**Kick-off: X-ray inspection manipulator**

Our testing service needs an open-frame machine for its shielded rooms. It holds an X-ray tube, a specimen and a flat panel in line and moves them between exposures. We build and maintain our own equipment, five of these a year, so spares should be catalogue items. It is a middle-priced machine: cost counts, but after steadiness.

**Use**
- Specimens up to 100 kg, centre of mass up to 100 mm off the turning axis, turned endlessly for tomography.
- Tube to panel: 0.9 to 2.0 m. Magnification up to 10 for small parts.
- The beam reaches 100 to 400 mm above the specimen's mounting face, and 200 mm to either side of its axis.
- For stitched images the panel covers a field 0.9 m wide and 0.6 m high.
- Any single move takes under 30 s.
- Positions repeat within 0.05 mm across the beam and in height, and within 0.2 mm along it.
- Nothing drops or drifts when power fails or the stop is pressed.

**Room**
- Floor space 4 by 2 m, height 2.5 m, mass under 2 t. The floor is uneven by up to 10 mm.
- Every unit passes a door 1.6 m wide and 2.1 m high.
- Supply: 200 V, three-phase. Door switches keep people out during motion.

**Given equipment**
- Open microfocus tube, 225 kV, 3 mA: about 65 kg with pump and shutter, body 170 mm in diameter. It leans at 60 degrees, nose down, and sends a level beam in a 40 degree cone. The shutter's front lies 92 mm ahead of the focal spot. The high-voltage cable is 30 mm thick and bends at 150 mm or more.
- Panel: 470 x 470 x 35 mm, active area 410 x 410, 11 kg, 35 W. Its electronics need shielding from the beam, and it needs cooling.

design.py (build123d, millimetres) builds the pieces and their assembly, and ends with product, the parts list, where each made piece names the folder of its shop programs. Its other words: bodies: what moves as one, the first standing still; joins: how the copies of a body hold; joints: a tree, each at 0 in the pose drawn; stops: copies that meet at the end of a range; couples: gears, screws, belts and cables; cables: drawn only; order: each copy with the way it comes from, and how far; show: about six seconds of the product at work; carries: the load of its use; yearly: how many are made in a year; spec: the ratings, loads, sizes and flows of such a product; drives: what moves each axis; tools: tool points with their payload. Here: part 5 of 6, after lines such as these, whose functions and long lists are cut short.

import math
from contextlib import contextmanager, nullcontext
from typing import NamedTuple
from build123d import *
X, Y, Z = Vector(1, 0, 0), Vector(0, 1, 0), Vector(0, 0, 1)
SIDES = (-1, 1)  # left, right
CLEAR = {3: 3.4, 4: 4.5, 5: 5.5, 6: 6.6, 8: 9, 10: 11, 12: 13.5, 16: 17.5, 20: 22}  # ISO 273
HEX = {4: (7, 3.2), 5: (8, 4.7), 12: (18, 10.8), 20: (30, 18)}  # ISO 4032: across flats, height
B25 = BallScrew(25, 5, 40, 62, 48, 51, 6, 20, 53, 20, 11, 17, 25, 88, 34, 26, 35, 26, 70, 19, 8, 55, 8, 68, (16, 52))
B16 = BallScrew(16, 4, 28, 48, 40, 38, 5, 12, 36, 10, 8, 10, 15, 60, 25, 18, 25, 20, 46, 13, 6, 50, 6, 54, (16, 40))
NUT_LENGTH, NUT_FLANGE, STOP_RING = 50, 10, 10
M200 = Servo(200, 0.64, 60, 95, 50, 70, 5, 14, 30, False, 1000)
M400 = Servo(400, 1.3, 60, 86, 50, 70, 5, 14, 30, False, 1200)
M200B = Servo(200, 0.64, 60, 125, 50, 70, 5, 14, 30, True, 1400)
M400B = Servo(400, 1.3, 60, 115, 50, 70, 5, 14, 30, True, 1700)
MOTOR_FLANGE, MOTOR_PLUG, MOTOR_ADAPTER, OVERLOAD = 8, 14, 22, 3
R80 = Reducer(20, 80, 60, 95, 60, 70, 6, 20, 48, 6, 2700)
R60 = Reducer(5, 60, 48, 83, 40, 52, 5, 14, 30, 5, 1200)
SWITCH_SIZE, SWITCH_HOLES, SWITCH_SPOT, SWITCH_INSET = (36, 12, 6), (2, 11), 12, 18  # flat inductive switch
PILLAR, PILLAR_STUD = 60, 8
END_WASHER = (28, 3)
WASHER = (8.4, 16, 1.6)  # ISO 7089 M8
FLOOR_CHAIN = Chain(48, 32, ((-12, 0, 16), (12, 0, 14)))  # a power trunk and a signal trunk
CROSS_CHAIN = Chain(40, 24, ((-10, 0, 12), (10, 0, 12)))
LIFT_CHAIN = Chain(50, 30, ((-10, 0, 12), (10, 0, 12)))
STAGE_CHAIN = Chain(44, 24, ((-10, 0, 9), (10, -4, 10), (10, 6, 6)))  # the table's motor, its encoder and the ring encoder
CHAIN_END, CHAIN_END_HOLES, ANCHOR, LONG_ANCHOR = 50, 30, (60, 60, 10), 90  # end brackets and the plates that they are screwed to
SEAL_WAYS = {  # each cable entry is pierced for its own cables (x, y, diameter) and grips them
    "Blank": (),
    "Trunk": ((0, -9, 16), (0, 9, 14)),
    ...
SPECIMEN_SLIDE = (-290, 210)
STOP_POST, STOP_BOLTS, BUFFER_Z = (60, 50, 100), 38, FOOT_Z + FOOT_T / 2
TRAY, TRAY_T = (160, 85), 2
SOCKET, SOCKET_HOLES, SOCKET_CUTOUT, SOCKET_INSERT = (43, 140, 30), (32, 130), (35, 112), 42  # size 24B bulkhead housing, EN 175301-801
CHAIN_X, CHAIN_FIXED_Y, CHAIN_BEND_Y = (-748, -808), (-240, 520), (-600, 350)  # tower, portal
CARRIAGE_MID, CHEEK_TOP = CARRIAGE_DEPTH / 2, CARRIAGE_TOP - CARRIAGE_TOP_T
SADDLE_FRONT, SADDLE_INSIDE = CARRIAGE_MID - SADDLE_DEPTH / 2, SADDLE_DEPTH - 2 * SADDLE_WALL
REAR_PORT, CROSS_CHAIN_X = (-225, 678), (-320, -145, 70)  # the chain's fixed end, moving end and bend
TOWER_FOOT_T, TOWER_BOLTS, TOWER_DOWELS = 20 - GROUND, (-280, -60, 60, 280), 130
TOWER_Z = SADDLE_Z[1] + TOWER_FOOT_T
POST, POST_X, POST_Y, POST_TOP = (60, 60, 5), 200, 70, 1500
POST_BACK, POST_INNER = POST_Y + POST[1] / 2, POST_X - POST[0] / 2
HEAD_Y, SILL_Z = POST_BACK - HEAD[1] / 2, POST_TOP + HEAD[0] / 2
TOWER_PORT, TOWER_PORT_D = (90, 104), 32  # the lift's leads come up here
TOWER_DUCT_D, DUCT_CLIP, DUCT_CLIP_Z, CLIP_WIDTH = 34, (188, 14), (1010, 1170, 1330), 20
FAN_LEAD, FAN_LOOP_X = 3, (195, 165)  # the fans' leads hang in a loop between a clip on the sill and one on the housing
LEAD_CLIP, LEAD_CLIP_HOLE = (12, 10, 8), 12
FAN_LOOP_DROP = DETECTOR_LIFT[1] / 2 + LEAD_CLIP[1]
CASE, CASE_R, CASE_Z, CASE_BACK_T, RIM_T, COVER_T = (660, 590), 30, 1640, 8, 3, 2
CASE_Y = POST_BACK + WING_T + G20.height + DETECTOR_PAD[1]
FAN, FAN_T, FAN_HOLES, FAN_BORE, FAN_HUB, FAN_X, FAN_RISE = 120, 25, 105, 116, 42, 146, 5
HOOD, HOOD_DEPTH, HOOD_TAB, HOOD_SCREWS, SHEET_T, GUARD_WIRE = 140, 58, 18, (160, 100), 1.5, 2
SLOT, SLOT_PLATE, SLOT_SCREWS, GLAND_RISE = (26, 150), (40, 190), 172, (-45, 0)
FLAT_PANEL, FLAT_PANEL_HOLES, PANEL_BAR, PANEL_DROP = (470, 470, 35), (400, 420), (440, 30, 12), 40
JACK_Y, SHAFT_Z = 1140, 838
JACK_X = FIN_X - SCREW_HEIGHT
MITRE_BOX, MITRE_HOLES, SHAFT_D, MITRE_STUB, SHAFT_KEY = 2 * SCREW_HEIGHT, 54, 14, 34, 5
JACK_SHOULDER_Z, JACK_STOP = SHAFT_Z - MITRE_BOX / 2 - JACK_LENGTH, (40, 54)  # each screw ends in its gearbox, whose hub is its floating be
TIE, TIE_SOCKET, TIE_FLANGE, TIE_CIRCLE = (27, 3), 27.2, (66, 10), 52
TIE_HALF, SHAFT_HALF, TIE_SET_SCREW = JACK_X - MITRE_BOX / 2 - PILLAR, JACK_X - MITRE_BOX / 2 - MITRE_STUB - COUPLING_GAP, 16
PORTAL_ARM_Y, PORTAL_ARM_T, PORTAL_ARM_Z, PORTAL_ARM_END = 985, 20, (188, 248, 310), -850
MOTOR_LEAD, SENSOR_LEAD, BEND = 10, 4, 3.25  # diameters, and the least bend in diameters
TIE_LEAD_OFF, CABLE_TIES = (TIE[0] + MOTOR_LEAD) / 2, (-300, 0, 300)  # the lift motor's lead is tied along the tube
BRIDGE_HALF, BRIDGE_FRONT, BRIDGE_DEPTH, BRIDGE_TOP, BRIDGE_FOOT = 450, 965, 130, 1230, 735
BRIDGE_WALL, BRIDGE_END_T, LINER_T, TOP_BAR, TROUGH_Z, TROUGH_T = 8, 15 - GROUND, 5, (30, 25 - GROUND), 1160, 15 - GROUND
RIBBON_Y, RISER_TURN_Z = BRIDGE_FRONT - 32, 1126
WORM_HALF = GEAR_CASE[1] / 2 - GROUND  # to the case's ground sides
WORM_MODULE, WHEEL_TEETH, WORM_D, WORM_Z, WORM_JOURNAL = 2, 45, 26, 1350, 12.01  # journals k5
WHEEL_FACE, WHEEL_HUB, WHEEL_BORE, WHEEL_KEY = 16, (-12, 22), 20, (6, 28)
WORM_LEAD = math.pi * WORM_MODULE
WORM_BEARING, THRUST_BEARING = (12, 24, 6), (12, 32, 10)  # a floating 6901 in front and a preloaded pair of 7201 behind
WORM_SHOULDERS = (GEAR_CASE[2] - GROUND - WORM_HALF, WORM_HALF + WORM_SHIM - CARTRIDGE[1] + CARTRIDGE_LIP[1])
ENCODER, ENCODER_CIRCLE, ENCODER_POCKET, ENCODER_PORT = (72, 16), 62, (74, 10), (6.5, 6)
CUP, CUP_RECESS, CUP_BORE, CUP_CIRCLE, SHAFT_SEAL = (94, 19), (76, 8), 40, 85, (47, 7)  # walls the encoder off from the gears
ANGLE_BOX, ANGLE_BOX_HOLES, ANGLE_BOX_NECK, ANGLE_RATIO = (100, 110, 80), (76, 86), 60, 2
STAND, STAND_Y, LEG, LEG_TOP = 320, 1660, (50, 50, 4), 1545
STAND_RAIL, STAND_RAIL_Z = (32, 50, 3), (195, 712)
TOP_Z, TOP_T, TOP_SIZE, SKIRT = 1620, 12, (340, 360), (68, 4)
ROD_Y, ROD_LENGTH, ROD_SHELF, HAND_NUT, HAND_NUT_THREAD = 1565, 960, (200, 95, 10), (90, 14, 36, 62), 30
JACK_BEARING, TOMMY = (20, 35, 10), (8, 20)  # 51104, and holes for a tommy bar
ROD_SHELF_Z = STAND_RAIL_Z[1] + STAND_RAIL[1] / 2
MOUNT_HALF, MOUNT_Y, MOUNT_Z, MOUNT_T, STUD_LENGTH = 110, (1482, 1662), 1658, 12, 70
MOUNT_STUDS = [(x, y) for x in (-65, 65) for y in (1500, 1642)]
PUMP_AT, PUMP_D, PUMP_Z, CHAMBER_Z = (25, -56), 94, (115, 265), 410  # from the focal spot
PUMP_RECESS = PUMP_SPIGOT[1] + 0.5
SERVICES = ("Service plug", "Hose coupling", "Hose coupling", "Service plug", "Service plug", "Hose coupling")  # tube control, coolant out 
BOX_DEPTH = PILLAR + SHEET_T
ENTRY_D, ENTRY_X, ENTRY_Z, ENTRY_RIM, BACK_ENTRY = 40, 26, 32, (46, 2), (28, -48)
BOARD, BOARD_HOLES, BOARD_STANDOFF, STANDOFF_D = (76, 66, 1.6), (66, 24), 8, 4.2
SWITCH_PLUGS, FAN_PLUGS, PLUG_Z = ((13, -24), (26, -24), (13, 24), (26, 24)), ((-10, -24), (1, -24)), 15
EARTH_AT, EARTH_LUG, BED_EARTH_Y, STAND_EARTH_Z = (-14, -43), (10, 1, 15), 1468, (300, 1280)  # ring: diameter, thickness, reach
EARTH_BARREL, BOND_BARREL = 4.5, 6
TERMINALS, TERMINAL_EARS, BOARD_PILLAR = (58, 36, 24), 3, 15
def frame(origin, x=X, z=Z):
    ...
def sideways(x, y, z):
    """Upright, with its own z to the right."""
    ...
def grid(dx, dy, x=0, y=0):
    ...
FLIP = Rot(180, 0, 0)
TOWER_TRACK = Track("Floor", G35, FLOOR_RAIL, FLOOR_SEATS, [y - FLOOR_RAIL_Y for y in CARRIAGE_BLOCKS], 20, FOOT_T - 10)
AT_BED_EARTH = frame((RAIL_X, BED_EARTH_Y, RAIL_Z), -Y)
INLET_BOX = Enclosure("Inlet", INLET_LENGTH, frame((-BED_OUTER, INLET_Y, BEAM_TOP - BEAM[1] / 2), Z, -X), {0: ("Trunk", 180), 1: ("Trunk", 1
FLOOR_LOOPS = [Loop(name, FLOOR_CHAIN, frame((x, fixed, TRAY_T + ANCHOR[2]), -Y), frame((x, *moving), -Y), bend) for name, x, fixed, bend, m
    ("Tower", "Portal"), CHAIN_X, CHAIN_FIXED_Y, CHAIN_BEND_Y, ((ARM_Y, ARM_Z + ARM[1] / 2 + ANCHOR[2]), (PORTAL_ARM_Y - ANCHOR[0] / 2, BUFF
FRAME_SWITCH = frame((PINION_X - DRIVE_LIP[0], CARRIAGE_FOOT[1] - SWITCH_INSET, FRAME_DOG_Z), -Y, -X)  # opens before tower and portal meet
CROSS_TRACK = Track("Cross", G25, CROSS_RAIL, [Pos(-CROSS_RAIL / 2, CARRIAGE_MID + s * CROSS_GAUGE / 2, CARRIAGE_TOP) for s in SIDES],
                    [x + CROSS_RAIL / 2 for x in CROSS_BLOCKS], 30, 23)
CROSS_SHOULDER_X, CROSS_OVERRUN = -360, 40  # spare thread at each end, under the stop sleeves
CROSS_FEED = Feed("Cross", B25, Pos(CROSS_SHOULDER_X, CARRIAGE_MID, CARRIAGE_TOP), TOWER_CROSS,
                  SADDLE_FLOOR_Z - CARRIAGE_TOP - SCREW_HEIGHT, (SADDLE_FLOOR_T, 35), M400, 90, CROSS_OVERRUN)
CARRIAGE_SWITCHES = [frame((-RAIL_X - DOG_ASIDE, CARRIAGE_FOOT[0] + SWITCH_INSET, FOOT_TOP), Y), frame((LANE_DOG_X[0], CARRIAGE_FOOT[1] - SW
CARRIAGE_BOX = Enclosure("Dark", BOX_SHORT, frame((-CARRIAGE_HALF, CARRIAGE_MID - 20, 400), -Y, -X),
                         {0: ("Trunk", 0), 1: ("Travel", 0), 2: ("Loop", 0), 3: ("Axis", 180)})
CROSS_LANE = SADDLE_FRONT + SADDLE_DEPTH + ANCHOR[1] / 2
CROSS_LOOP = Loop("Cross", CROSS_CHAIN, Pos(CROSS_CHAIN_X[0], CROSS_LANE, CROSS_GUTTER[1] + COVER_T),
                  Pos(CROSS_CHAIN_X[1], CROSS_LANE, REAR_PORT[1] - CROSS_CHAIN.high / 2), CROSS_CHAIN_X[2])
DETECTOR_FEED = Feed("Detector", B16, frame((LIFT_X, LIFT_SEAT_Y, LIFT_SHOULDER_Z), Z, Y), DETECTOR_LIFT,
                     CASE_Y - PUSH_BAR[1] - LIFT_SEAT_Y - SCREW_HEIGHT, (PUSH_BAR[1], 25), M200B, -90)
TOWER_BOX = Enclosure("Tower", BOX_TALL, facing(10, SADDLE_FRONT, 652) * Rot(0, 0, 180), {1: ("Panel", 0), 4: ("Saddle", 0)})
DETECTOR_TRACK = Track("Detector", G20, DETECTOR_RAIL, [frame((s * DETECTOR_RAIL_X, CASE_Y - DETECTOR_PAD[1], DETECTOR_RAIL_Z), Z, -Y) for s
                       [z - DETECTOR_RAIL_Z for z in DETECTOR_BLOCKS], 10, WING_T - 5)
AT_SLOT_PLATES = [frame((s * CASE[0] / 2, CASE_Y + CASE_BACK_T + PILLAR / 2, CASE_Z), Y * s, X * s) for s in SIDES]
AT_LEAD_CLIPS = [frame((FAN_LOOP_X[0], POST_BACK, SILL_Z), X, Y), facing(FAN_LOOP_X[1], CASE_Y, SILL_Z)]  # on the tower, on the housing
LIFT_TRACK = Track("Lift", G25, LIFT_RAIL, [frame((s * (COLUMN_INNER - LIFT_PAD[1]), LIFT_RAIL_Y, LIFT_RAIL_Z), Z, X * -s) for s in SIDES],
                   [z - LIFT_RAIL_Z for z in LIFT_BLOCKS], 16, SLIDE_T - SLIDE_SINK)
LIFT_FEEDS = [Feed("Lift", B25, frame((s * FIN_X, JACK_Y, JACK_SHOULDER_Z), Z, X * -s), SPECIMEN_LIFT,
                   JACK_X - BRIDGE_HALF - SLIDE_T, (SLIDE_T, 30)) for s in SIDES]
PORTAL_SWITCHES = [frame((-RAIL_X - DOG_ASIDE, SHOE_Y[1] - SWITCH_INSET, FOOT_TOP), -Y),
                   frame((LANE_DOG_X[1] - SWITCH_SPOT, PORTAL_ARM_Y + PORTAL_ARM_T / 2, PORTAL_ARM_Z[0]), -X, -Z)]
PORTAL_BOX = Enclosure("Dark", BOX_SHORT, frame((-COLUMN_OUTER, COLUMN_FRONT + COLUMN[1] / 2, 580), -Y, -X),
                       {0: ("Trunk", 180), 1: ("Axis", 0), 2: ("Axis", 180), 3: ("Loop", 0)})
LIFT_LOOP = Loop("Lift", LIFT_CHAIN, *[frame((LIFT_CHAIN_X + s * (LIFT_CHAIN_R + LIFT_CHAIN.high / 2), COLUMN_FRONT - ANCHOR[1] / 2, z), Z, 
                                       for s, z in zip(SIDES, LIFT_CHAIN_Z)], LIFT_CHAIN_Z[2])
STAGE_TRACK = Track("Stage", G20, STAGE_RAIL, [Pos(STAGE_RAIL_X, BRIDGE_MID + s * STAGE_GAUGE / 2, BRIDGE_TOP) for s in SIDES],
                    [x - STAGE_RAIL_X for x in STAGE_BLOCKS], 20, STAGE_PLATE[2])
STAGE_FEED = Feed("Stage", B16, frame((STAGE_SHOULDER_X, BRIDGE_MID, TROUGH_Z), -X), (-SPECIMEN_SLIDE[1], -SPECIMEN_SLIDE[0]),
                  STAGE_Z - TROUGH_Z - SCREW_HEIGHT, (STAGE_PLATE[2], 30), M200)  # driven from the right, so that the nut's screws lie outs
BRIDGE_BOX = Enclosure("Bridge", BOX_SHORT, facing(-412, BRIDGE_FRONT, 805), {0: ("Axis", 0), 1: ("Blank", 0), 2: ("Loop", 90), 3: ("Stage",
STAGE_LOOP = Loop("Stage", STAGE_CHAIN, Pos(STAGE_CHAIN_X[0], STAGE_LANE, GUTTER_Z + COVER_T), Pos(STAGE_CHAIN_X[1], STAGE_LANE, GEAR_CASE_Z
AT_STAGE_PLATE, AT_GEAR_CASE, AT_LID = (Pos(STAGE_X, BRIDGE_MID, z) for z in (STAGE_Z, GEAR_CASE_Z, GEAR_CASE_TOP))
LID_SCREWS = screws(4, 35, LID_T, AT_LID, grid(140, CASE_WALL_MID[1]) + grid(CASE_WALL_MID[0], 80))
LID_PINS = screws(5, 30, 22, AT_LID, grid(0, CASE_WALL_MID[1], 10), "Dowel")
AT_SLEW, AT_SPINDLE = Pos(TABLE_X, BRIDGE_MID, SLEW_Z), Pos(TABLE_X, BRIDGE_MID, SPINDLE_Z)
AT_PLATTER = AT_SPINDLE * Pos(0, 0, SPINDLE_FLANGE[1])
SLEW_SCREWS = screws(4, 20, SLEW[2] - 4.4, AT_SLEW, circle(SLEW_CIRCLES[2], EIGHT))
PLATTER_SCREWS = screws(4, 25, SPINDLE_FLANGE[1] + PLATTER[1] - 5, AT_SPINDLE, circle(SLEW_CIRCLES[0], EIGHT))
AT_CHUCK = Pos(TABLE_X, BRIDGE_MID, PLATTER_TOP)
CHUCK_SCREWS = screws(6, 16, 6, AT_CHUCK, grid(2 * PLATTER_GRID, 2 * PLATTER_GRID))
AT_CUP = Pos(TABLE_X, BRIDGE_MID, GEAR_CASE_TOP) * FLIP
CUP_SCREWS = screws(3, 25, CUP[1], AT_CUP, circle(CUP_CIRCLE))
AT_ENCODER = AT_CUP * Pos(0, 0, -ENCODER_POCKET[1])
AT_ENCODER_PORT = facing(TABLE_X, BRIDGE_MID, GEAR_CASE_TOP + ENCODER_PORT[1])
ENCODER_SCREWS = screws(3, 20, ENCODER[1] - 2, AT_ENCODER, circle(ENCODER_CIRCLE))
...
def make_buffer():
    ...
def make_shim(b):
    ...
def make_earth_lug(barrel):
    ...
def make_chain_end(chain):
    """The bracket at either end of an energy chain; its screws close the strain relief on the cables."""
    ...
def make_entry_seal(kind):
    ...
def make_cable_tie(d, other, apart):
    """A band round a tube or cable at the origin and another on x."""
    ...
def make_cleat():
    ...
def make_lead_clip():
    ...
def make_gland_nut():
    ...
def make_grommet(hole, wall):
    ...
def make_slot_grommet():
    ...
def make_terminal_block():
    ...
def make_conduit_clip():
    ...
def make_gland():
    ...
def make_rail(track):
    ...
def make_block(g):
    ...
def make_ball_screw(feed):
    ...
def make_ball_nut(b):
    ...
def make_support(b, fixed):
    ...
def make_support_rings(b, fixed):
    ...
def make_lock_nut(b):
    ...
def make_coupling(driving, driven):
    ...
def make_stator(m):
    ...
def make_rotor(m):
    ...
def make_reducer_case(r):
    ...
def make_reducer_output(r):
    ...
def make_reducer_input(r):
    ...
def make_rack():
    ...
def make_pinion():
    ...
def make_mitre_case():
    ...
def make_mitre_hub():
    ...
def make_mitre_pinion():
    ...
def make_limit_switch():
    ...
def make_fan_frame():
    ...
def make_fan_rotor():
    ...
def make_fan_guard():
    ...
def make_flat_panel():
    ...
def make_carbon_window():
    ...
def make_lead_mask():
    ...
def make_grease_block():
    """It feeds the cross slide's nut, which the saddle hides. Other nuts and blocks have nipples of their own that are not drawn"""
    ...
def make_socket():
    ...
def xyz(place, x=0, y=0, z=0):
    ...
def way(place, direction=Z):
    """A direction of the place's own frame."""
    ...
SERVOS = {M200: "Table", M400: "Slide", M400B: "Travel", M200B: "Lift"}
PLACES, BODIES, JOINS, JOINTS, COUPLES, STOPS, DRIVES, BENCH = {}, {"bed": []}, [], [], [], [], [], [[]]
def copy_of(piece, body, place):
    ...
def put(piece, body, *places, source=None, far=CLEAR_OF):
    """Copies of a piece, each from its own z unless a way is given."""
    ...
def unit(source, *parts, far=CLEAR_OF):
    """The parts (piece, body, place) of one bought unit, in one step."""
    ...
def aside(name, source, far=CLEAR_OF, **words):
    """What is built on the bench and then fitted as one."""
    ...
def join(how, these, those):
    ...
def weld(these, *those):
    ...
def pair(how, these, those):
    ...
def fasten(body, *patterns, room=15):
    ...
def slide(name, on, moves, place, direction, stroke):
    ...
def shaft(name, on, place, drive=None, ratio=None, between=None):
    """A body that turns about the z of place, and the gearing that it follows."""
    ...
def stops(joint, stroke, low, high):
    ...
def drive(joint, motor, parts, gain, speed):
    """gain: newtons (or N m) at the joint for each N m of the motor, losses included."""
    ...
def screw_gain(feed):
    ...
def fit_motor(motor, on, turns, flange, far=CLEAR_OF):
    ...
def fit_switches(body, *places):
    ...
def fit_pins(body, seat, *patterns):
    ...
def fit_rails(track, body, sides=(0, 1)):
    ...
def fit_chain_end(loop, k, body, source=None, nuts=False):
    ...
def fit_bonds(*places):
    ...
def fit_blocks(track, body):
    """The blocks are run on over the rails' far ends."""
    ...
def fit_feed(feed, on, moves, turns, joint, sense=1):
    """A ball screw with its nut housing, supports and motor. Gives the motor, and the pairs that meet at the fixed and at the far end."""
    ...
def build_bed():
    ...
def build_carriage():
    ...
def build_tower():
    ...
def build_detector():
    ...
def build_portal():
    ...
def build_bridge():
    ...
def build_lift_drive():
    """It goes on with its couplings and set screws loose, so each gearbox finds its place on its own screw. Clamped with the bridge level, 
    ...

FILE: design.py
def build_stage():
    body, table = "stage", "turntable"
    fit_switches("bridge", *STAGE_FEED.switches)
    slide("specimen slide", "bridge", body, STAGE_TRACK.blocks[0][0], X, SPECIMEN_SLIDE)
    motor, high, low = fit_feed(STAGE_FEED, "bridge", body, "stage screw", "specimen slide", -1)
    stops("specimen slide", SPECIMEN_SLIDE, low, high)
    drive("specimen slide", STAGE_FEED.motor, motor, screw_gain(STAGE_FEED), 50)
    fit_pins("bridge", ["Bridge top bar-1"], STAGE_TRACK.pins[0])
    fit_rails(STAGE_TRACK, "bridge")
    fit_blocks(STAGE_TRACK, body)
    with aside("gear housing", Z):
        base = put("Stage plate", body, AT_STAGE_PLATE)
        case = weld(put("Gear case", body, AT_GEAR_CASE), base)  # welded oil-tight all round
        weld(put("Chain anchor", body, STAGE_LOOP.ends[1], source=-Y), base)
        fit_chain_end(STAGE_LOOP, 1, body)
    fasten(body, *STAGE_TRACK.block_screws, STAGE_FEED.housing_screws)
    with aside("spindle head", Z):
        put("Gear lid", body, AT_LID)
        unit(Z, ("Table bearing outer ring", body, AT_SLEW), ("Table bearing inner ring", table, AT_SLEW))
        fasten(body, SLEW_SCREWS)
        spindle = put("Spindle", table, AT_SPINDLE)
        ring = unit(-Z, ("Encoder head", body, AT_ENCODER), ("Encoder ring", table, AT_ENCODER * Pos(0, 0, 3)))[1:]
        join("clamp", ring, spindle)
        fasten(body, ENCODER_SCREWS)
        with aside("encoder cup", -Z):
            cup = put("Encoder cup", body, AT_CUP)
            join("press", put("Shaft seal", body, AT_CUP * Pos(0, 0, CUP[1] - SHAFT_SEAL[1] - 1)), cup)
        fasten(body, CUP_SCREWS)
        join("press", put("Wheel key", table, AT_WHEEL_KEY), spindle)  # it sits in a P9 keyway and is drawn at size
        wheel = put("Worm wheel", table, AT_WHEEL, source=-Z)
        put("End washer", table, AT_WHEEL * Pos(0, 0, WHEEL_HUB[0]) * FLIP)
        join("glue", fasten(table, WHEEL_SCREW), spindle)  # threadlocker
    fit_pins(body, case, LID_PINS)
    fasten(body, LID_SCREWS)  # lid, cartridge and gearbox are bedded in flange sealant
    with aside("worm", Y, 200, lead=round(WORM_LEAD, 3), at=xyz(AT_WORM)):
        worm = put("Worm", "worm", AT_WORM)
        put("Worm shim", body, AT_WORM * Pos(0, 0, WORM_HALF))
        put("Worm cartridge", body, AT_CARTRIDGE)
        for k in range(2):
            seat = AT_WORM * Pos(0, 0, WORM_SHOULDERS[1] + k * THRUST_BEARING[2])
            join("press", unit(Y, ("Thrust bearing outer ring", body, seat), ("Thrust bearing inner ring", "worm", seat), far=60)[1:], worm)
        put("Lock nut 16", "worm", seat * Pos(0, 0, THRUST_BEARING[2]), far=60)
    seat = AT_WORM * Pos(0, 0, WORM_SHOULDERS[0]) * FLIP
    join("press", unit(-Y, ("Worm bearing outer ring", body, seat), ("Worm bearing inner ring", "worm", seat), far=60)[1:], worm)
    put("Bearing cap", body, AT_BEARING_CAP)
    put("Oil plug", body, *AT_OIL_PLUGS, far=40)
    _, output, pinion = unit(-Y, ("Angle case", body, AT_ANGLE_BOX), ("Angle output", "worm", AT_ANGLE_BOX), ("Angle input", "table rotor", AT_ANGLE_BOX), far=150)
    fasten(body, CAP_SCREWS, ANGLE_BOX_SCREWS)  # sealant fills the cap's gap and these threads, which open into the oil bath
    motor = fit_motor(M200, body, "table rotor", AT_TABLE_MOTOR)
    join("clamp", [pinion], motor[1:])
    put("Platter", table, AT_PLATTER)
    fasten(table, PLATTER_SCREWS)
    chuck = put("Chuck", table, AT_CHUCK)
    fasten(table, CHUCK_SCREWS)
    join("rests", put("Specimen", table, AT_CHUCK), chuck)  # the jaws grip it
    shaft(table, body, AT_SLEW)
    shaft("worm", body, AT_WORM, table, -WHEEL_TEETH, worm + wheel)
    shaft("table rotor", body, AT_TABLE_MOTOR, "worm", -ANGLE_RATIO, [pinion, output])
    drive(table, M200, motor, 0.45 * WHEEL_TEETH * ANGLE_RATIO, 30)


def put_under(piece, place, rise, side):
    """Brought in from the side and then lifted into its place."""
    BENCH[-1].append({"put": [copy_of(piece, "bed", place)], "path": [[0, 0, -rise], list(side * 200)]})

def build_stand():
    with aside("stand", Z):
        tabs = put("Stand tab", "bed", *AT_TABS)
        legs = pair("weld", put("Stand leg", "bed", *AT_LEGS[:-1]) + put("Button leg", "bed", AT_LEGS[-1]), tabs)
        for a, b in ((0, 1), (2, 3), (1, 3), (0, 2)):
            start, end = (Vector(*LEG_SPOTS[k]) for k in (a, b))
            along = (end - start).normalized()
            rails = put("Stand rail", "bed", *[frame((start + end) / 2 + Z * z, Z.cross(along), along) for z in STAND_RAIL_Z], source=((start + end) / 2 - Y * STAND_Y).normalized())
            weld(rails, [legs[a], legs[b]])
        for leg, strips in zip(legs, AT_CLAMP_STRIPS):
            weld(put("Clamp strip", "bed", *strips, far=60), [leg])
        weld(put("Jack shelf", "bed", Pos(0, ROD_Y, ROD_SHELF_Z)), rails[1:])
    fasten("bed", TAB_SCREWS)
    put("Jack bearing", "bed", Pos(0, ROD_Y, ROD_SHELF_Z + ROD_SHELF[2]))
    put("Hand nut", "bed", Pos(0, ROD_Y, ROD_SHELF_Z + ROD_SHELF[2] + JACK_BEARING[2]))  # it sets the tube's height once and is then locked, so it has no joint
    with aside("source table", Z):
        top = put("Table top", "bed", AT_TOP)
        weld(put("Table stub", "bed", *[Pos(x, y, TOP_Z) * FLIP for x, y in STUB_SPOTS]), top)
        weld(put("Table skirt", "bed", AT_TOP * FLIP, AT_TOP * FLIP * Rot(0, 0, 180)), top)
    above = TOP_Z + TOP_T
    put("Nut M20", "bed", Pos(0, ROD_Y, TOP_Z) * FLIP, far=100)  # the table bears on this nut
    put("Jack rod", "bed", Pos(0, ROD_Y, above + HEX[20][1] + 2), far=ROD_LENGTH + 50)
    put("Nut M20", "bed", Pos(0, ROD_Y, above), Pos(0, ROD_Y, ROD_SHELF_Z) * FLIP, far=100)
    fasten("bed", *LEG_CLAMPS)
    put("Jack stud", "bed", *[Pos(x, y, TOP_Z + STUD_LENGTH) for x, y in MOUNT_STUDS])
    for z in (above, MOUNT_Z - HEX[12][1]):
        put("Nut M12", "bed", *[Pos(x, y, z) for x, y in MOUNT_STUDS])
    with aside("source mount", Z):
        base = put("Mount base", "bed", Pos(0, sum(MOUNT_Y) / 2, MOUNT_Z))
        cheeks = weld(put("Mount cheek", "bed", *[sideways(x, MOUNT_Y[0], MOUNT_Z + MOUNT_T) for x in (-MOUNT_HALF, MOUNT_HALF - MOUNT_T)], source=Z), base)
        weld(put("Mount slope", "bed", AT_SLOPE, source=way(AT_SLOPE, -Z)), cheeks)
    put("Nut M12", "bed", *[Pos(x, y, MOUNT_Z + MOUNT_T) for x, y in MOUNT_STUDS], far=22)
    with aside("source", way(AT_SLOPE, -Z), 60):
        source = unit(Z, ("Source tube", "bed", AT_SPOT), ("Source shutter", "bed", AT_SPOT))
        put_under("Centring ring", AT_PUMP_RING, PUMP_RECESS, X)
        put_under("Source pump", AT_SPOT, PUMP_RECESS, X)
        put("Source plug", "bed", AT_SOURCE_PLUG)
        put("Source gauge", "bed", *AT_GAUGES)
        fasten("bed", PLUG_SCREWS)
        for spot in PUMP_SCREWS.spots:
            put_under(f"Screw M8x{PUMP_SCREWS.length}", spot * Pos(0, 0, PUMP_SCREWS.grip), PUMP_SCREWS.length + 2, X * math.copysign(1, spot.position.X - PUMP_AT[0]))
        for k, name in enumerate(("Tapped clamp half", "Plain clamp half")):
            join("clamp", put(name, "bed", *[two[k] for two in AT_CLAMPS], source=X * SIDES[k]), source[:1])
        fasten("bed", *CLAMP_SCREWS)
    fasten("bed", *CLAMP_FEET[0], *CLAMP_FEET[1])
    fit_bonds(*AT_TUBE_EARTHS, *AT_STAND_EARTHS)
    put("Source plug", "bed", AT_GENERATOR_PLUG)
    for name, place in zip(SERVICES, AT_SERVICE_PLUGS):
        put(name, "bed", place, source=Z)
    put("Stop box", "bed", AT_STOP_BUTTON)
    fasten("bed", STOP_BUTTON_SCREWS)
    unit(X, ("Stop lid", "bed", AT_STOP_BUTTON), ("Stop head", "bed", AT_STOP_BUTTON))  # the lid's screws and the head's stroke are left out


for build in (build_bed, build_carriage, build_tower, build_detector, build_portal, build_bridge, build_lift_drive, build_stage, build_stand):
    build()


# ------------------------------------------------------------------ cables

CABLES = []
# a rolling bend moves half as far as its axis; here each stays with one body: fixed end, bend, moving end
LOOP_BODIES = {"Tower": ("bed", "carriage", "carriage"), "Portal": ("bed", "portal", "portal"), "Cross": ("carriage", "tower", "tower"),
               "Lift": ("portal", "portal", "bridge"), "Stage": ("bridge", "bridge", "stage")}


def cable(d, *course, finish="black rubber"):
    """A run through corners (x, y, z, and a radius if it is wider than the least); a body's name holds for the corners after it."""
    corners = []
    for item in course:
        if isinstance(item, str):
            body = item
        else:
            corners.append((body, Vector(*item[:3]), item[3] if len(item) > 3 else BEND * d))
    runs = [(b[1] - a[1]).normalized() for a, b in zip(corners, corners[1:])]
    marks = [(*corners[0][:2], runs[0])]
    for (body, corner, radius), before, after in zip(corners[1:], runs, runs[1:]):
        lead = max(radius * math.tan(math.radians(before.get_angle(after)) / 2), 0.3 * d)
        marks += [(body, corner - before * lead, before), (body, corner + after * lead, after)]
    marks.append((*corners[-1][:2], runs[-1]))
    apart = [a for a, b in zip(marks, marks[1:]) if (b[1] - a[1]).length > d / 2] + marks[-1:]
    CABLES.append({"d": d, "finish": finish, "through": [[body, [round(v, 2) for v in point], [round(v, 4) for v in run]] for body, point, run in apart]})


def mouth(box, k, n):
    """Way n of a box's entry seal, in the box's own frame."""
    return box.entries[k] * Pos(*SEAL_WAYS[box.seals[k]][n][:2])


def entry(box, k, n, out, socket=None):
    """From the terminal block, a socket of the board or an inlet socket, out through a way of an entry seal."""
    hole = mouth(box, k, n)
    x, y, z = hole.position
    if socket:
        inside = on_board(box, socket, z) + [xyz(box.place * hole, 0, 0, -10)]
    elif box is INLET_BOX:
        inside = [xyz(box.place, x, 1 - SOCKET_CUTOUT[1] / 2, z)]
    else:
        inside = [on_block(box, x, y, z), xyz(box.place * hole, 0, 0, -10)]
    return inside + [xyz(box.place * hole, 0, 0, out)]


def on_block(box, x, y, z):
    """The nearest clamp of the terminal block."""
    half, low = TERMINALS[0] / 2 - 2, BOARD_STANDOFF + BOARD[2] + BOARD_PILLAR + TERMINAL_EARS
    return xyz(box.place, min(max(x, -half), half), math.copysign(TERMINALS[1] / 2, y), max(z, low))


def on_board(box, socket, height):
    return [xyz(box.place, *socket, z) for z in (PLUG_Z, height)]


def plug(motor, k, out=40):
    """Into the top of a servo motor's socket."""
    return [xyz(PLACES[f"{SERVOS[motor]} motor"][k], 0, motor.size / 2 + MOTOR_PLUG + y, motor.length - 39) for y in (out, 0)]


def rear_plug(feed, out):
    """Into the back of the socket of a ball screw's motor."""
    return [xyz(feed.flange, 0, feed.motor.size / 2 + MOTOR_PLUG / 2 + 1, feed.motor.length - 26 + z) for z in (out, 0)]


def tail(switch, out=20):
    """Into the end of a limit switch."""
    return [xyz(switch, SWITCH_SIZE[0] / 2 + x, 0, SWITCH_SIZE[2] / 2) for x in (out, 0)]


def through(loop, across, up, inset=0):
    (start, first, second, end), (fixed, rides, moving) = loop.lane(across, up, inset), LOOP_BODIES[loop.name]
    return [fixed, start, rides, first, second, moving, end]


def floor_trunk(k, n):
    """From an inlet socket along the tray and through a floor chain."""
    loop = FLOOR_LOOPS[k]
    across, up, d = loop.chain.ways[n]
    (x, y, z), inlet, low = loop.lane(across, up)[0], entry(INLET_BOX, 1 - k, n, 40 + 10 * n), TRAY_T + d / 2
    return ["bed", *inlet, (x, 1500 + 10 * n, 70 - 50 * k), (x, 1350, low), (x, y + 140, low), (x, y + 60, z), *through(loop, across, up)]


def wire_chains():
    """The links of each energy chain are drawn as the four edges of its section"""
    for loop in (*FLOOR_LOOPS, CROSS_LOOP, LIFT_LOOP, STAGE_LOOP):
        d = loop.chain.high / 2
        for across, up in grid(loop.chain.width - d, d):
            cable(d, *through(loop, across, up, CHAIN_END / 2), finish="black plastic")


def wire_carriage():
    """Floor trunks, both motors, five switches and the cross trunks."""
    box, body = CARRIAGE_BOX, "carriage"
    for n, (across, _, d) in enumerate(FLOOR_CHAIN.ways):
        rise, back = entry(box, 0, n, 85)[::-1], 278 - 18 * n
        cable(d, *floor_trunk(0, n), (CHAIN_X[0] + across, back, FLOOR_LOOPS[0].lane(0, 0)[3][2]), (rise[0][0], back, rise[0][2]), *rise)
    cable(MOTOR_LEAD, body, *entry(box, 1, 0, 36), (-690, 44, 310), *plug(M400B, 0, 186))
    cable(MOTOR_LEAD, body, *entry(box, 3, 0, 40), *rear_plug(CROSS_FEED, 85))
    front, side, frames = tail(CARRIAGE_SWITCHES[0], 44), tail(CARRIAGE_SWITCHES[1], 124), tail(FRAME_SWITCH, 40)
    cable(SENSOR_LEAD, body, *entry(box, 1, 3, 24, SWITCH_PLUGS[1]), (-606, -30, 318), (-606, *front[0][1:]), *front)
    cable(SENSOR_LEAD, body, *entry(box, 1, 1, 24, SWITCH_PLUGS[0]), (*side[0][:2], 318), *side)
    cable(SENSOR_LEAD, body, *entry(box, 1, 2, 24), (-659, 116, 318), (-659, 116, frames[0][2]), (-659, *frames[0][1:]), *frames)
    for n, (s, switch, socket) in enumerate(zip(SIDES, CROSS_FEED.switches, SWITCH_PLUGS[2:]), 1):
        end, y, rise = tail(switch), CARRIAGE_MID + s * 46.25, entry(box, 3, n, 79, socket)
        z = rise[-1][2]
        cable(SENSOR_LEAD, body, *rise, (-600 if s < 0 else rise[-1][0], y, z), (end[0][0], y, z), *end)
    for n, (across, up, d) in enumerate(CROSS_CHAIN.ways):
        rise, lane, port, y = entry(box, 2, n, 45 + 13 * n), CROSS_LANE + across, REAR_PORT[0] + 7 - 15 * n, 100 - 14 * n
        cable(d, body, *rise, (rise[-1][0], lane, rise[-1][2]), (-450, lane, CROSS_LOOP.lane(0, 0)[0][2]), *through(CROSS_LOOP, across, up),
              (port, lane, REAR_PORT[1]), (port, y, REAR_PORT[1]), *back_entry(n, y)[::-1])


def back_entry(n, y, socket=None):
    """From inside the tower's box through the saddle's front wall, as far as y."""
    x, across, _ = mouth(TOWER_BOX, 4, n).position
    inside = [*on_board(TOWER_BOX, socket, 30), xyz(TOWER_BOX.place, x, across, 30)] if socket else [on_block(TOWER_BOX, x, across, 42), xyz(TOWER_BOX.place, x, across, 25)]
    return inside + [xyz(TOWER_BOX.place, x, across, SADDLE_FRONT - y)]


def wire_tower():
    """Lift motor and switches through the saddle, the grey duct with the panel's two cables, and the fans."""
    box, body, front, wall, floor = TOWER_BOX, "tower", SADDLE_FRONT - ENTRY_Z, POST_INNER - 3, TOWER_Z + 3
    cable(MOTOR_LEAD, body, *back_entry(2, TOWER_PORT[1]), *rear_plug(DETECTOR_FEED, 122))
    for n, (s, switch, socket) in enumerate(zip(SIDES, DETECTOR_FEED.switches, SWITCH_PLUGS), 3):
        end, y, lane = tail(switch, 28), TOWER_PORT[1] + 3 * s, 75.5 + 2.5 * s
        start = back_entry(n, y - 22, socket)
        cable(SENSOR_LEAD, body, *start, (96, y, start[-1][2]), (96, y, floor + 10), (wall, lane, floor + 10), (wall, lane, end[0][2]), *end)
    duct = [(105, front, 766), (DUCT_CLIP[0], DUCT_CLIP[1], 930), (DUCT_CLIP[0], DUCT_CLIP[1], 1468), (366, -30, 1468)]
    cable(TOWER_DUCT_D, body, (16, front, 761), *duct, (397, -38, 1398), finish="#a4a8ba plastic")  # its arch opens as the detector rises
    for s, rise, finish in zip(SIDES, GLAND_RISE, ("black rubber", "grey plastic")):
        inside, (_, y, gland) = [(x, y + 5 * s, z, BEND * TOWER_DUCT_D) for x, y, z in duct], xyz(AT_SLOT_PLATES[1], 0, rise)
        cable(9, body, *entry(box, 1, s < 0, 32), *inside, (413, -42 + 5 * s, 1362), "detector", (470 + 5 * s, 157, 1362, 110), (420 + 5 * s, y, gland, 50),
              (FLAT_PANEL[0] / 2, y, gland), finish=finish)
    for n, (s, socket) in enumerate(zip(SIDES, FAN_PLUGS), 2):
        rise, y, behind = entry(box, 1, n, 23 + 2 * s + 2, socket), 90 + 2 * s, CASE_Y + CASE_BACK_T + 7
        fixed, moving = (xyz(clip, s * FAN_LEAD / 2, 0, LEAD_CLIP[2] / 2)[:2] for clip in AT_LEAD_CLIPS)
        radius, up, over = math.dist(fixed, moving) / 2, wall - s * FAN_LEAD / 2, SILL_Z + 2 * LEAD_CLIP[1] + s * FAN_LEAD / 2
        low = SILL_Z - FAN_LOOP_DROP - radius
        cable(FAN_LEAD, body, *rise, (rise[-1][0], 40 + 2 * s, floor), (wall, y, floor), (wall, y, 1440), (up, fixed[1], POST_TOP - 10), (up, fixed[1], over),
              (*fixed, over), (*fixed, low, radius), (*moving, low, radius), "detector", (*moving, over),
              (25, y + 27, 1545), (2 * s, 107, CASE_Z), (2 * s, behind, CASE_Z), (s * FAN_X, behind, CASE_Z), (s * FAN_X, CASE_Y - HOOD_DEPTH + SHEET_T + FAN_T, CASE_Z))


def wire_portal():
    """Floor trunks, both motors, four switches and the trunks to the bridge."""
    box, body = PORTAL_BOX, "portal"
    for n, (across, _, d) in enumerate(FLOOR_CHAIN.ways):
        x = CHAIN_X[1] + across
        cable(d, *floor_trunk(1, n), (x, 1075, BUFFER_Z), (x, 1075, 350 - 10 * n), *entry(box, 0, n, 70 + 13 * n)[::-1])
    cable(MOTOR_LEAD, body, *entry(box, 1, 0, 131), *plug(M400B, 1, 115))
    rise, lane = entry(box, 2, 0, 204), JACK_Y + TIE_LEAD_OFF
    cable(MOTOR_LEAD, body, *rise, (rise[-1][0], 1200, SHAFT_Z), (-420, 1200, SHAFT_Z), (-345, lane, SHAFT_Z), (345, lane, SHAFT_Z), (JACK_X, 1234, SHAFT_Z + 30), *plug(M200B, 1))
    end = tail(PORTAL_SWITCHES[0], 35)
    cable(SENSOR_LEAD, body, *entry(box, 1, 1, 190, SWITCH_PLUGS[0]), (-606, 1100, 330), (-606, *end[0][1:]), *end)
    behind = PORTAL_ARM_Y + PORTAL_ARM_T + 6
    cable(SENSOR_LEAD, body, *entry(box, 1, 2, 200, SWITCH_PLUGS[1]), (-700, behind, 320), (-776, behind, 290), (-776, behind, PORTAL_ARM_Z[0] - 3), *tail(PORTAL_SWITCHES[1], 14))
    for n, (s, switch, socket) in enumerate(zip(SIDES, LIFT_FEEDS[0].switches, SWITCH_PLUGS[2:]), 1):
        rise, (x, y, _) = entry(box, 2, n, 36 - 3 * s, socket), tail(switch)[1]
        z = 670 + 3 * s
        cable(SENSOR_LEAD, body, *rise, (-600, 1080, z), (-600, 1200, z), (x, 1200, z), (x, y, z), tail(switch)[1])
    for n, (across, up, d) in enumerate(LIFT_CHAIN.ways):
        (x, y, _), *_, (down, _, _) = LIFT_LOOP.lane(across, up)
        cable(d, body, *entry(box, 3, n, 55 - 10 * n), (-612, y, 748), (x, y, 800), *through(LIFT_LOOP, across, up), (down, y, 930), *entry(BRIDGE_BOX, 2, 1 - n, 16)[::-1])


def wire_bridge():
    """Slide motor and switches over the rear cheek and along the trough, and the table's three cables through the gutter."""
    box, body, back, top, floor = BRIDGE_BOX, "bridge", BRIDGE_FRONT + BRIDGE_DEPTH, BRIDGE_TOP, TROUGH_Z
    cable(MOTOR_LEAD, body, *entry(box, 0, 0, 40), (-432, back + 13, 711), (-425, back + 13, top + 18), (-425, 1035, top + 18), (-425, 1058, floor + 6), (-385, 1078, floor + 6),
          (395, 1078, floor + 6), (426, 1045, floor + 10), *rear_plug(STAGE_FEED, 66))
    for n, (s, switch, socket) in enumerate(zip(SIDES, STAGE_FEED.switches, SWITCH_PLUGS), 1):
        end, x, lane, z = tail(switch), -409 + 3 * s, 1066.5 - 2.5 * s, floor + 3
        cable(SENSOR_LEAD, body, *entry(box, 0, n, 52, socket), (x, back + 6, 722), (x, back + 6, top + 7), (x, 1056, top + 7), (x, lane, z), (end[0][0], lane, z), *end)
    socket, port = plug(M200, 1)[1], xyz(AT_ENCODER_PORT, 0, 0, ENCODER[0] / 2)
    ends = ([(-106, 985, 1340), (-106, 985, 1436), (-81, 909, 1436), (-81, 909, socket[2])], [(-118, 990, 1330), (-118, 990, 1430), (-76, 921, 1430), (-76, 921, socket[2])],
            [(-62, 942, 1246), (-62, 942, 1290), (-62, 952, 1312), (-62, 952, port[2]), (-10, 925, port[2]), (port[0], 925, port[2]), port])
    for n, ((across, up, d), o, turn, end) in enumerate(zip(STAGE_CHAIN.ways, (1, 10.5, 18.5), (-106, -118, -35), ends)):  # table motor, its encoder and the ring encoder
        rise, z, ((_, y, low), *_, (_, _, high)) = entry(box, 3, n, 20), RISER_TURN_Z - 10 + o, STAGE_LOOP.lane(across, up)
        ramp = [(-45, y + 4, low), (-5, y, low)] if n == 0 else [(-50 - o / 2, y, low)]
        cable(d, body, *rise, (*rise[-1][:2], z, 40 + o), (-115, RIBBON_Y, z), *ramp, *through(STAGE_LOOP, across, up), (turn, y, high), *end)


def wire_stand():
    """High-voltage cable, gauge leads, and what runs down the rear leg: tube control, coolant, pump, stop button and fore-vacuum."""
    def to_floor(k, d, x, y=1858):
        _, lane, z = AT_SERVICE_PLUGS[k].position
        return [(x, y, 270), (x, 2070, d / 2 + 1), (x, lane, d / 2 + 1, 85), (760, lane, d / 2 + 1), (850, lane, z), xyz(AT_SERVICE_PLUGS[k])]

    def sockets(k, out):
        return [xyz(AT_TUBE_SOCKETS, 0, 24 - 15 * k, 20 + z) for z in (out, 0)]

    cable(30, "bed", xyz(AT_SOURCE_PLUG, 0, 70, 35), (*xyz(AT_SOURCE_PLUG, 0, 330, 35), 170), (0, 1863, 1500, 300), (-120, 1863, 800, 300), (-120, 1863, 260, 160),
          (-560, 2380, 16, 300), (-1200, 2930, 16, 250), (*xyz(AT_GENERATOR_PLUG, 0, 740, 35), 150), xyz(AT_GENERATOR_PLUG, 0, 70, 35))
    for k, (gauge, course) in enumerate(zip(AT_GAUGES, ([(90, 1400, 2120)], [(-90, 1340, 2135), (85, 1380, 2110)], [(110, 1160, 2020)]))):
        cable(SENSOR_LEAD, "bed", xyz(gauge, 0, 0, 38), xyz(gauge, 0, 0, 60), *course, *sockets(k, 22), finish="grey plastic")
    cable(10, "bed", *sockets(3, 45)[::-1], (140, 1700, 1900), (96, 1858, 1700), *to_floor(0, 10, 96), finish="grey plastic")
    for k, port in enumerate(AT_COOLANT_PORTS):
        x = 125 + 14 * k
        cable(10, "bed", xyz(port, 0, 0, 16), (x, *xyz(port)[1:]), (x, 1560, 1660), (x - 13, 1858, 1660), *to_floor(1 + k, 10, x - 13))
    cable(8, "bed", (111, 1234, 1760), (155, 1234, 1760), (155, 1500, 1645), (150, 1858, 1645), *to_floor(3, 8, 150), finish="grey plastic")
    button = xyz(AT_STOP_BUTTON, 18, -15, 9)
    cable(7, "bed", button, (*button[:2], 600), (button[0], 1858, 400), *to_floor(4, 7, button[0]), finish="grey plastic")
    cable(25, "bed", xyz(AT_FORE_PORT, 0, 0, 87), xyz(AT_FORE_PORT, 0, 0, 185), (210, 1600, 1800), (210, 1600, 1300), (210, 1880, 900), *to_floor(5, 25, 210, 1880), finish="#e4e4e0 plastic")


def wire_earth():
    """Each frame is bonded to the earth core of its trunk; the tube to its generator and, through stand and bed, to the sockets."""
    def lug(place, out, barrel=BOND_BARREL):
        return [xyz(place, -EARTH_LUG[2] - x, 0, barrel / 2 + 0.25) for x in (0, out)]

    finish = "green plastic"
    for body, box in (("carriage", CARRIAGE_BOX), ("tower", TOWER_BOX), ("portal", PORTAL_BOX), ("bridge", BRIDGE_BOX)):
        cable(3, body, *lug(box.earth, 16, EARTH_BARREL), *[xyz(box.place, *p) for p in ((-45, 0, 36), (-TERMINALS[0] / 2, 0, 36))], finish=finish)
    rest = [(-48, -5, 5), (-ENTRY_X, 30, 4.5), (-ENTRY_X, 30, BOX_DEPTH + SHEET_T - SOCKET_INSERT)]
    cable(5, "bed", *lug(INLET_BOX.earth, 19), *[xyz(INLET_BOX.place, *p) for p in rest], finish=finish)
    cable(5, "bed", *lug(AT_STAND_EARTHS[0], 60), (135, 1860, 149), (135, 1926, 149), (175, 1926, 134), (484, 1926, 134), (484, 1600, 134), *lug(AT_BED_EARTH, 50)[::-1], finish=finish)
    cable(5, "bed", *lug(AT_TUBE_EARTHS[1], 200), (118, 1846, 1700), (135, 1846, 1500), *lug(AT_STAND_EARTHS[1], 60)[::-1], finish=finish)
    cable(5, "bed", *lug(AT_TUBE_EARTHS[0], 300), (-12, 1880, 1500), (-130, 1880, 800), (-130, 1880, 262, 160), (-550, 2396, 3, 300), (-1196, 2952, 3, 265),
          (*xyz(AT_GENERATOR_PLUG, -20, 775, 3), 165), xyz(AT_GENERATOR_PLUG, -20, 37, 5), finish=finish)


for wire in (wire_chains, wire_carriage, wire_tower, wire_portal, wire_bridge, wire_stand, wire_earth):
    wire()


def copies(name, piece):
    return [place * piece for place in PLACES[name]]


if __name__ == "__main__":
    assembly = Compound(children=[
        *copies("Bed beam", make_bed_beam()),  # Bed beam
        *copies("Cross member", make_cross_member()),  # Cross member
        *copies("Beam cap", make_beam_cap()),  # Beam cap
        *copies("Rack pad", make_rack_pad()),  # Rack pad
        *copies("Foot lug", make_foot_lug()),  # Foot lug
        *copies("Rail pad", make_rail_pad()),  # Rail pad
        *copies("Tower stop plate", make_tower_stop_plate()),  # Tower stop plate
        *copies("Portal stop plate", make_portal_stop_plate()),  # Portal stop plate
        *copies("Nut M20", make_nut(20)),  # Nut M20
        *copies("Levelling screw", make_levelling_screw()),  # Levelling screw
        *copies("Levelling pad", make_levelling_pad()),  # Levelling pad
        *copies("Deck plate", make_deck_plate()),  # Deck plate
        *copies("Stand plate", make_stand_plate()),  # Stand plate
        *copies("Button screw M8x16", make_button_screw(8, 16)),  # Button screw M8x16
        *copies("Screw M8x25", make_screw(8, 25)),  # Screw M8x25
        *copies("Chain tray", make_chain_tray()),  # Chain tray
        *copies("Tray anchor", make_chain_anchor()),  # Tray anchor
        *copies("Button screw M6x12", make_button_screw(6, 12)),  # Button screw M6x12
        *copies("Tower chain end", make_chain_end(FLOOR_CHAIN)),  # Tower chain end
        *copies("Screw M5x40", make_screw(5, 40)),  # Screw M5x40
        *copies("Portal chain end", make_chain_end(FLOOR_CHAIN)),  # Portal chain end
        *copies("Inlet box base", make_inlet_box_base()),  # Inlet box base
        *copies("Trunk entry seal", make_entry_seal("Trunk")),  # Trunk entry seal
        *copies("Bonding lug", make_earth_lug(BOND_BARREL)),  # Bonding lug
        *copies("Screw M5x10", make_screw(5, 10)),  # Screw M5x10
        *copies("Pillar", make_pillar(5, 8, PILLAR, PILLAR_STUD)),  # Pillar
        *copies("Inlet box lid", make_inlet_box_lid()),  # Inlet box lid
        *copies("Socket", make_socket()),  # Socket
        *copies("Screw M4x12", make_screw(4, 12)),  # Screw M4x12
        *copies("Nut M4", make_nut(4)),  # Nut M4
        *copies("Button screw M5x10", make_button_screw(5, 10)),  # Button screw M5x10
        *copies("Dowel 5x12", make_dowel(5, 12)),  # Dowel 5x12
        *copies("Dowel 5x45", make_dowel(5, 45)),  # Dowel 5x45
        *copies("Floor rail", make_rail(TOWER_TRACK)),  # Floor rail
        *copies("Screw M8x30", make_screw(8, 30)),  # Screw M8x30
        *copies("Rack bar", make_rack_bar()),  # Rack bar
        *copies("Rack", make_rack()),  # Rack
        *copies("Screw M6x55", make_screw(6, 55)),  # Screw M6x55
        *copies("Floor block", make_block(TOWER_TRACK.guide)),  # Floor block
        *copies("Stop post", make_stop_post()),  # Stop post
        *copies("Trip dog", make_trip_dog()),  # Trip dog
        *copies("Screw M8x100", make_screw(8, 100)),  # Screw M8x100
        *copies("Screw M5x65", make_screw(5, 65)),  # Screw M5x65
        *copies("Buffer", make_buffer()),  # Buffer
        *copies("Work table", make_work_table()),  # Work table
        *copies("Dowel 8x20", make_dowel(8, 20)),  # Dowel 8x20
        *copies("Carriage cheek", make_carriage_cheek()),  # Carriage cheek
        *copies("Left carriage end", make_left_carriage_end()),  # Left carriage end
        *copies("Right carriage end", make_right_carriage_end()),  # Right carriage end
        *copies("Carriage leg plate", make_carriage_leg_plate()),  # Carriage leg plate
        *copies("Carriage belly", make_carriage_belly()),  # Carriage belly
        *copies("Carriage top", make_carriage_top()),  # Carriage top
        *copies("Left carriage foot", make_left_carriage_foot()),  # Left carriage foot
        *copies("Right carriage foot", make_right_carriage_foot()),  # Right carriage foot
        *copies("Chain arm", make_chain_arm()),  # Chain arm
        *copies("Arm cap", make_arm_cap()),  # Arm cap
        *copies("Chain anchor", make_chain_anchor()),  # Chain anchor
        *copies("Limit switch", make_limit_switch()),  # Limit switch
        *copies("Screw M3x8", make_screw(3, 8)),  # Screw M3x8
        *copies("Screw M8x20", make_screw(8, 20)),  # Screw M8x20
        *copies("Drive plate", make_drive_plate()),  # Drive plate
        *copies("Travel reducer", make_reducer_case(R80)),  # Travel reducer
        *copies("Travel planet carrier", make_reducer_output(R80)),  # Travel planet carrier
        *copies("Travel sun gear", make_reducer_input(R80)),  # Travel sun gear
        *copies("Screw M6x25", make_screw(6, 25)),  # Screw M6x25
        *copies("Pinion", make_pinion()),  # Pinion
        *copies("End washer", make_ring(CLEAR[6], *END_WASHER)),  # End washer
        *copies("Screw M6x16", make_screw(6, 16)),  # Screw M6x16
        *copies("Travel motor", make_stator(M400B)),  # Travel motor
        *copies("Travel rotor", make_rotor(M400B)),  # Travel rotor
        *copies("Screw M5x16", make_screw(5, 16)),  # Screw M5x16
        *copies("Washer M8", make_ring(*WASHER)),  # Washer M8
        *copies("Tower pinion guard", make_pinion_guard()),  # Tower pinion guard
        *copies("Dark box base", make_short_box_base()),  # Dark box base
        *copies("Travel entry seal", make_entry_seal("Travel")),  # Travel entry seal
        *copies("Loop entry seal", make_entry_seal("Loop")),  # Loop entry seal
        *copies("Axis entry seal", make_entry_seal("Axis")),  # Axis entry seal
        *copies("Board standoff", make_ring(3, STANDOFF_D, BOARD_STANDOFF)),  # Board standoff
        *copies("Junction board", make_junction_board()),  # Junction board
        *copies("Board pillar", make_pillar(3, 5.5, BOARD_PILLAR, 6)),  # Board pillar
        *copies("Terminal block", make_terminal_block()),  # Terminal block
        *copies("Earth lug", make_earth_lug(EARTH_BARREL)),  # Earth lug

        *copies("Dark box lid", make_short_box_lid()),  # Dark box lid
        *copies("Dowel 4x10", make_dowel(4, 10)),  # Dowel 4x10
        *copies("Cross rail", make_rail(CROSS_TRACK)),  # Cross rail
        *copies("Cross block", make_block(CROSS_TRACK.guide)),  # Cross block
        *copies("Cross ball screw", make_ball_screw(CROSS_FEED)),  # Cross ball screw
        *copies("Cross ball nut", make_ball_nut(CROSS_FEED.screw)),  # Cross ball nut
        *copies("Large nut housing", make_large_nut_housing()),  # Large nut housing
        *copies("Screw M6x20", make_screw(6, 20)),  # Screw M6x20
        *copies("Fixed support 25", make_support(B25, True)),  # Fixed support 25
        *copies("Fixed bearing 25", make_support_rings(B25, True)),  # Fixed bearing 25
        *copies("Fixed stop sleeve", make_ring(B25.journal + 8, B25.nut, STOP_RING + CROSS_OVERRUN)),  # Fixed stop sleeve
        *copies("Floating support 25", make_support(B25, False)),  # Floating support 25
        *copies("Floating bearing 25", make_support_rings(B25, False)),  # Floating bearing 25
        *copies("Floating stop sleeve", make_ring(B25.journal + 8, B25.nut + 8, STOP_RING + CROSS_OVERRUN)),  # Floating stop sleeve
        *copies("Lock nut 25", make_lock_nut(B25)),  # Lock nut 25
        *copies("Cross coupling", make_coupling(CROSS_FEED.motor.shaft, B25.drive)),  # Cross coupling
        *copies("Motor bracket", make_motor_bracket()),  # Motor bracket
        *copies("Slide motor", make_stator(M400)),  # Slide motor
        *copies("Slide rotor", make_rotor(M400)),  # Slide rotor
        *copies("Screw M8x55", make_screw(8, 55)),  # Screw M8x55
        *copies("Screw M6x30", make_screw(6, 30)),  # Screw M6x30
        *copies("Nut shim 25", make_shim(B25)),  # Nut shim 25
        *copies("Guard packer", make_guard_packer()),  # Guard packer
        *copies("End guard", make_end_guard()),  # End guard
        *copies("Chain gutter", make_chain_gutter()),  # Chain gutter
        *copies("Button screw M6x20", make_button_screw(6, 20)),  # Button screw M6x20
        *copies("Button screw M6x10", make_button_screw(6, 10)),  # Button screw M6x10
        *copies("Cross chain end", make_chain_end(CROSS_CHAIN)),  # Cross chain end
        *copies("Screw M5x35", make_screw(5, 35)),  # Screw M5x35
        *copies("Nut M5", make_nut(5)),  # Nut M5
        *copies("Riser", make_riser()),  # Riser
        *copies("Saddle floor", make_saddle_floor()),  # Saddle floor
        *copies("Saddle end", make_saddle_end()),  # Saddle end
        *copies("Saddle front", make_saddle_front()),  # Saddle front
        *copies("Saddle back", make_saddle_back()),  # Saddle back
        *copies("Screw M8x35", make_screw(8, 35)),  # Screw M8x35
        *copies("Screw M6x35", make_screw(6, 35)),  # Screw M6x35
        *copies("Tower foot", make_tower_foot()),  # Tower foot
        *copies("Left post", make_left_post()),  # Left post
        *copies("Right post", make_right_post()),  # Right post
        *copies("Tower rung", make_tower_rung()),  # Tower rung
        *copies("Tower brace", make_tower_brace()),  # Tower brace
        *copies("Head sill", make_head_sill()),  # Head sill
        *copies("Head jamb", make_head_jamb()),  # Head jamb
        *copies("Jamb cap", make_jamb_cap()),  # Jamb cap
        *copies("Left wing", make_left_wing()),  # Left wing
        *copies("Right wing", make_right_wing()),  # Right wing
        *copies("Eye boss", make_eye_boss()),  # Eye boss
        *copies("Buffer shelf", make_buffer_shelf()),  # Buffer shelf
        *copies("Lower screw seat", make_lower_screw_seat()),  # Lower screw seat
        *copies("Upper screw seat", make_upper_screw_seat()),  # Upper screw seat
        *copies("Long grommet", make_grommet(TOWER_PORT_D, TOWER_FOOT_T)),  # Long grommet
        *copies("Lead clip", make_lead_clip()),  # Lead clip
        *copies("Eye bolt", make_eye_bolt()),  # Eye bolt
        *copies("Buffer nut", make_buffer_nut()),  # Buffer nut
        *copies("Fixed spacer", make_fixed_spacer()),  # Fixed spacer
        *copies("Floating spacer", make_floating_spacer()),  # Floating spacer
        *copies("Detector ball screw", make_ball_screw(DETECTOR_FEED)),  # Detector ball screw
        *copies("Detector ball nut", make_ball_nut(DETECTOR_FEED.screw)),  # Detector ball nut
        *copies("Detector nut housing", make_detector_nut_housing()),  # Detector nut housing
        *copies("Screw M5x20", make_screw(5, 20)),  # Screw M5x20
        *copies("Fixed support 16", make_support(B16, True)),  # Fixed support 16
        *copies("Fixed bearing 16", make_support_rings(B16, True)),  # Fixed bearing 16
        *copies("Fixed stop ring 16", make_ring(B16.journal + 8, B16.nut, STOP_RING)),  # Fixed stop ring 16
        *copies("Floating support 16", make_support(B16, False)),  # Floating support 16
        *copies("Floating bearing 16", make_support_rings(B16, False)),  # Floating bearing 16
        *copies("Floating stop ring 16", make_ring(B16.journal + 8, B16.nut + 8, STOP_RING)),  # Floating stop ring 16
        *copies("Lock nut 16", make_lock_nut(B16)),  # Lock nut 16
        *copies("Detector coupling", make_coupling(DETECTOR_FEED.motor.shaft, B16.drive)),  # Detector coupling
        *copies("Lift motor", make_stator(M200B)),  # Lift motor
        *copies("Lift rotor", make_rotor(M200B)),  # Lift rotor
        *copies("Screw M6x50", make_screw(6, 50)),  # Screw M6x50
        *copies("Nut shim 16", make_shim(B16)),  # Nut shim 16
        *copies("Screw M12x40", make_screw(12, 40)),  # Screw M12x40
        *copies("Dowel 10x36", make_dowel(10, 36)),  # Dowel 10x36
        *copies("Saddle duct", make_saddle_duct()),  # Saddle duct
        *copies("Grease block", make_grease_block()),  # Grease block
        *copies("Conduit clip", make_conduit_clip()),  # Conduit clip
        *copies("Screw M4x20", make_screw(4, 20)),  # Screw M4x20
        *copies("Tower box base", make_tall_box_base()),  # Tower box base
        *copies("Panel entry seal", make_entry_seal("Panel")),  # Panel entry seal
        *copies("Saddle entry seal", make_entry_seal("Saddle")),  # Saddle entry seal
        *copies("Tower box lid", make_tall_box_lid()),  # Tower box lid
        *copies("Case back", make_case_back()),  # Case back
        *copies("Case rim", make_case_rim()),  # Case rim
        *copies("Brow", make_brow()),  # Brow
        *copies("Brow cap", make_brow_cap()),  # Brow cap
        *copies("Detector pad", make_detector_pad()),  # Detector pad
        *copies("Dowel 3x8", make_dowel(3, 8)),  # Dowel 3x8
        *copies("Detector rail", make_rail(DETECTOR_TRACK)),  # Detector rail
        *copies("Detector block", make_block(DETECTOR_TRACK.guide)),  # Detector block
        *copies("Panel bar", make_panel_bar()),  # Panel bar
        *copies("Flat panel", make_flat_panel()),  # Flat panel
        *copies("Button screw M5x30", make_button_screw(5, 30)),  # Button screw M5x30
        *copies("Case cover", make_case_cover()),  # Case cover
        *copies("Carbon window", make_carbon_window()),  # Carbon window
        *copies("Window frame", make_window_frame()),  # Window frame
        *copies("Button screw M4x8", make_button_screw(4, 8)),  # Button screw M4x8
        *copies("Lead mask", make_lead_mask()),  # Lead mask
        *copies("Fan hood", make_fan_hood()),  # Fan hood
        *copies("Fan frame", make_fan_frame()),  # Fan frame
        *copies("Fan rotor", make_fan_rotor()),  # Fan rotor
        *copies("Fan guard", make_fan_guard()),  # Fan guard
        *copies("Button screw M4x35", make_button_screw(4, 35)),  # Button screw M4x35
        *copies("Trunnion", make_trunnion()),  # Trunnion
        *copies("Top bracket", make_top_bracket()),  # Top bracket
        *copies("Vent plate", make_vent_plate()),  # Vent plate
        *copies("Gland plate", make_gland_plate()),  # Gland plate
        *copies("Gland", make_gland()),  # Gland
        *copies("Gland nut", make_gland_nut()),  # Gland nut
        *copies("Push bar", make_push_bar()),  # Push bar
        *copies("Screw M8x45", make_screw(8, 45)),  # Screw M8x45
        *copies("Button screw M3x6", make_button_screw(3, 6)),  # Button screw M3x6
        *copies("Left shoe", make_left_shoe()),  # Left shoe
        *copies("Right shoe", make_right_shoe()),  # Right shoe
        *copies("Portal pinion guard", make_pinion_guard()),  # Portal pinion guard
        *copies("Left column foot", make_left_column_foot()),  # Left column foot
        *copies("Left column", make_left_column()),  # Left column
        *copies("Column cap", make_column_cap()),  # Column cap
        *copies("Lift pad", make_lift_pad()),  # Lift pad
        *copies("Left fin", make_left_fin()),  # Left fin
        *copies("Portal arm", make_portal_arm()),  # Portal arm
        *copies("Lift chain end", make_chain_end(LIFT_CHAIN)),  # Lift chain end
        *copies("Lift rail", make_rail(LIFT_TRACK)),  # Lift rail
        *copies("Lift ball screw", make_ball_screw(LIFT_FEEDS[0])),  # Lift ball screw
        *copies("Lift ball nut", make_ball_nut(LIFT_FEEDS[0].screw)),  # Lift ball nut
        *copies("Fixed stop ring 25", make_ring(B25.journal + 8, B25.nut, STOP_RING)),  # Fixed stop ring 25
        *copies("Screw M10x30", make_screw(10, 30)),  # Screw M10x30
        *copies("Right column foot", make_right_column_foot()),  # Right column foot
        *copies("Right column", make_right_column()),  # Right column
        *copies("Right fin", make_right_fin()),  # Right fin
        *copies("Bridge cheek", make_bridge_cheek()),  # Bridge cheek
        *copies("Bridge end", make_bridge_end()),  # Bridge end
        *copies("Bridge liner", make_bridge_liner()),  # Bridge liner
        *copies("Trough floor", make_trough_floor()),  # Trough floor
        *copies("Bridge top bar", make_bridge_top_bar()),  # Bridge top bar
        *copies("Long chain anchor", make_long_chain_anchor()),  # Long chain anchor
        *copies("Left lift slide", make_left_lift_slide()),  # Left lift slide
        *copies("Lift block", make_block(LIFT_TRACK.guide)),  # Lift block
        *copies("Right lift slide", make_right_lift_slide()),  # Right lift slide
        *copies("Slot grommet", make_slot_grommet()),  # Slot grommet
        *copies("Stage chain end", make_chain_end(STAGE_CHAIN)),  # Stage chain end
        *copies("Bridge cleat", make_cleat()),  # Bridge cleat
        *copies("Button screw M4x10", make_button_screw(4, 10)),  # Button screw M4x10
        *copies("Bridge box base", make_short_box_base()),  # Bridge box base
        *copies("Blank entry seal", make_entry_seal("Blank")),  # Blank entry seal
        *copies("Stage entry seal", make_entry_seal("Stage")),  # Stage entry seal
        *copies("Bridge box lid", make_short_box_lid()),  # Bridge box lid
        *copies("Tie tube", make_tie_tube()),  # Tie tube
        *copies("Tie flange", make_tie_flange()),  # Tie flange
        *copies("Cross shaft", make_cross_shaft()),  # Cross shaft
        *copies("Mitre case", make_mitre_case()),  # Mitre case
        *copies("Mitre hub", make_mitre_hub()),  # Mitre hub
        *copies("Mitre pinion", make_mitre_pinion()),  # Mitre pinion
        *copies("Floating stop ring 25", make_ring(*JACK_STOP, STOP_RING)),  # Floating stop ring 25
        *copies("Shaft coupling", make_coupling(SHAFT_D, SHAFT_D)),  # Shaft coupling
        *copies("Lift reducer", make_reducer_case(R60)),  # Lift reducer
        *copies("Lift planet carrier", make_reducer_output(R60)),  # Lift planet carrier
        *copies("Lift sun gear", make_reducer_input(R60)),  # Lift sun gear
        *copies("Screw M5x70", make_screw(5, 70)),  # Screw M5x70
        *copies("Set screw", make_set_screw(5, TIE_SET_SCREW)),  # Set screw
        *copies("Cable tie", make_cable_tie(TIE[0], MOTOR_LEAD, TIE_LEAD_OFF)),  # Cable tie
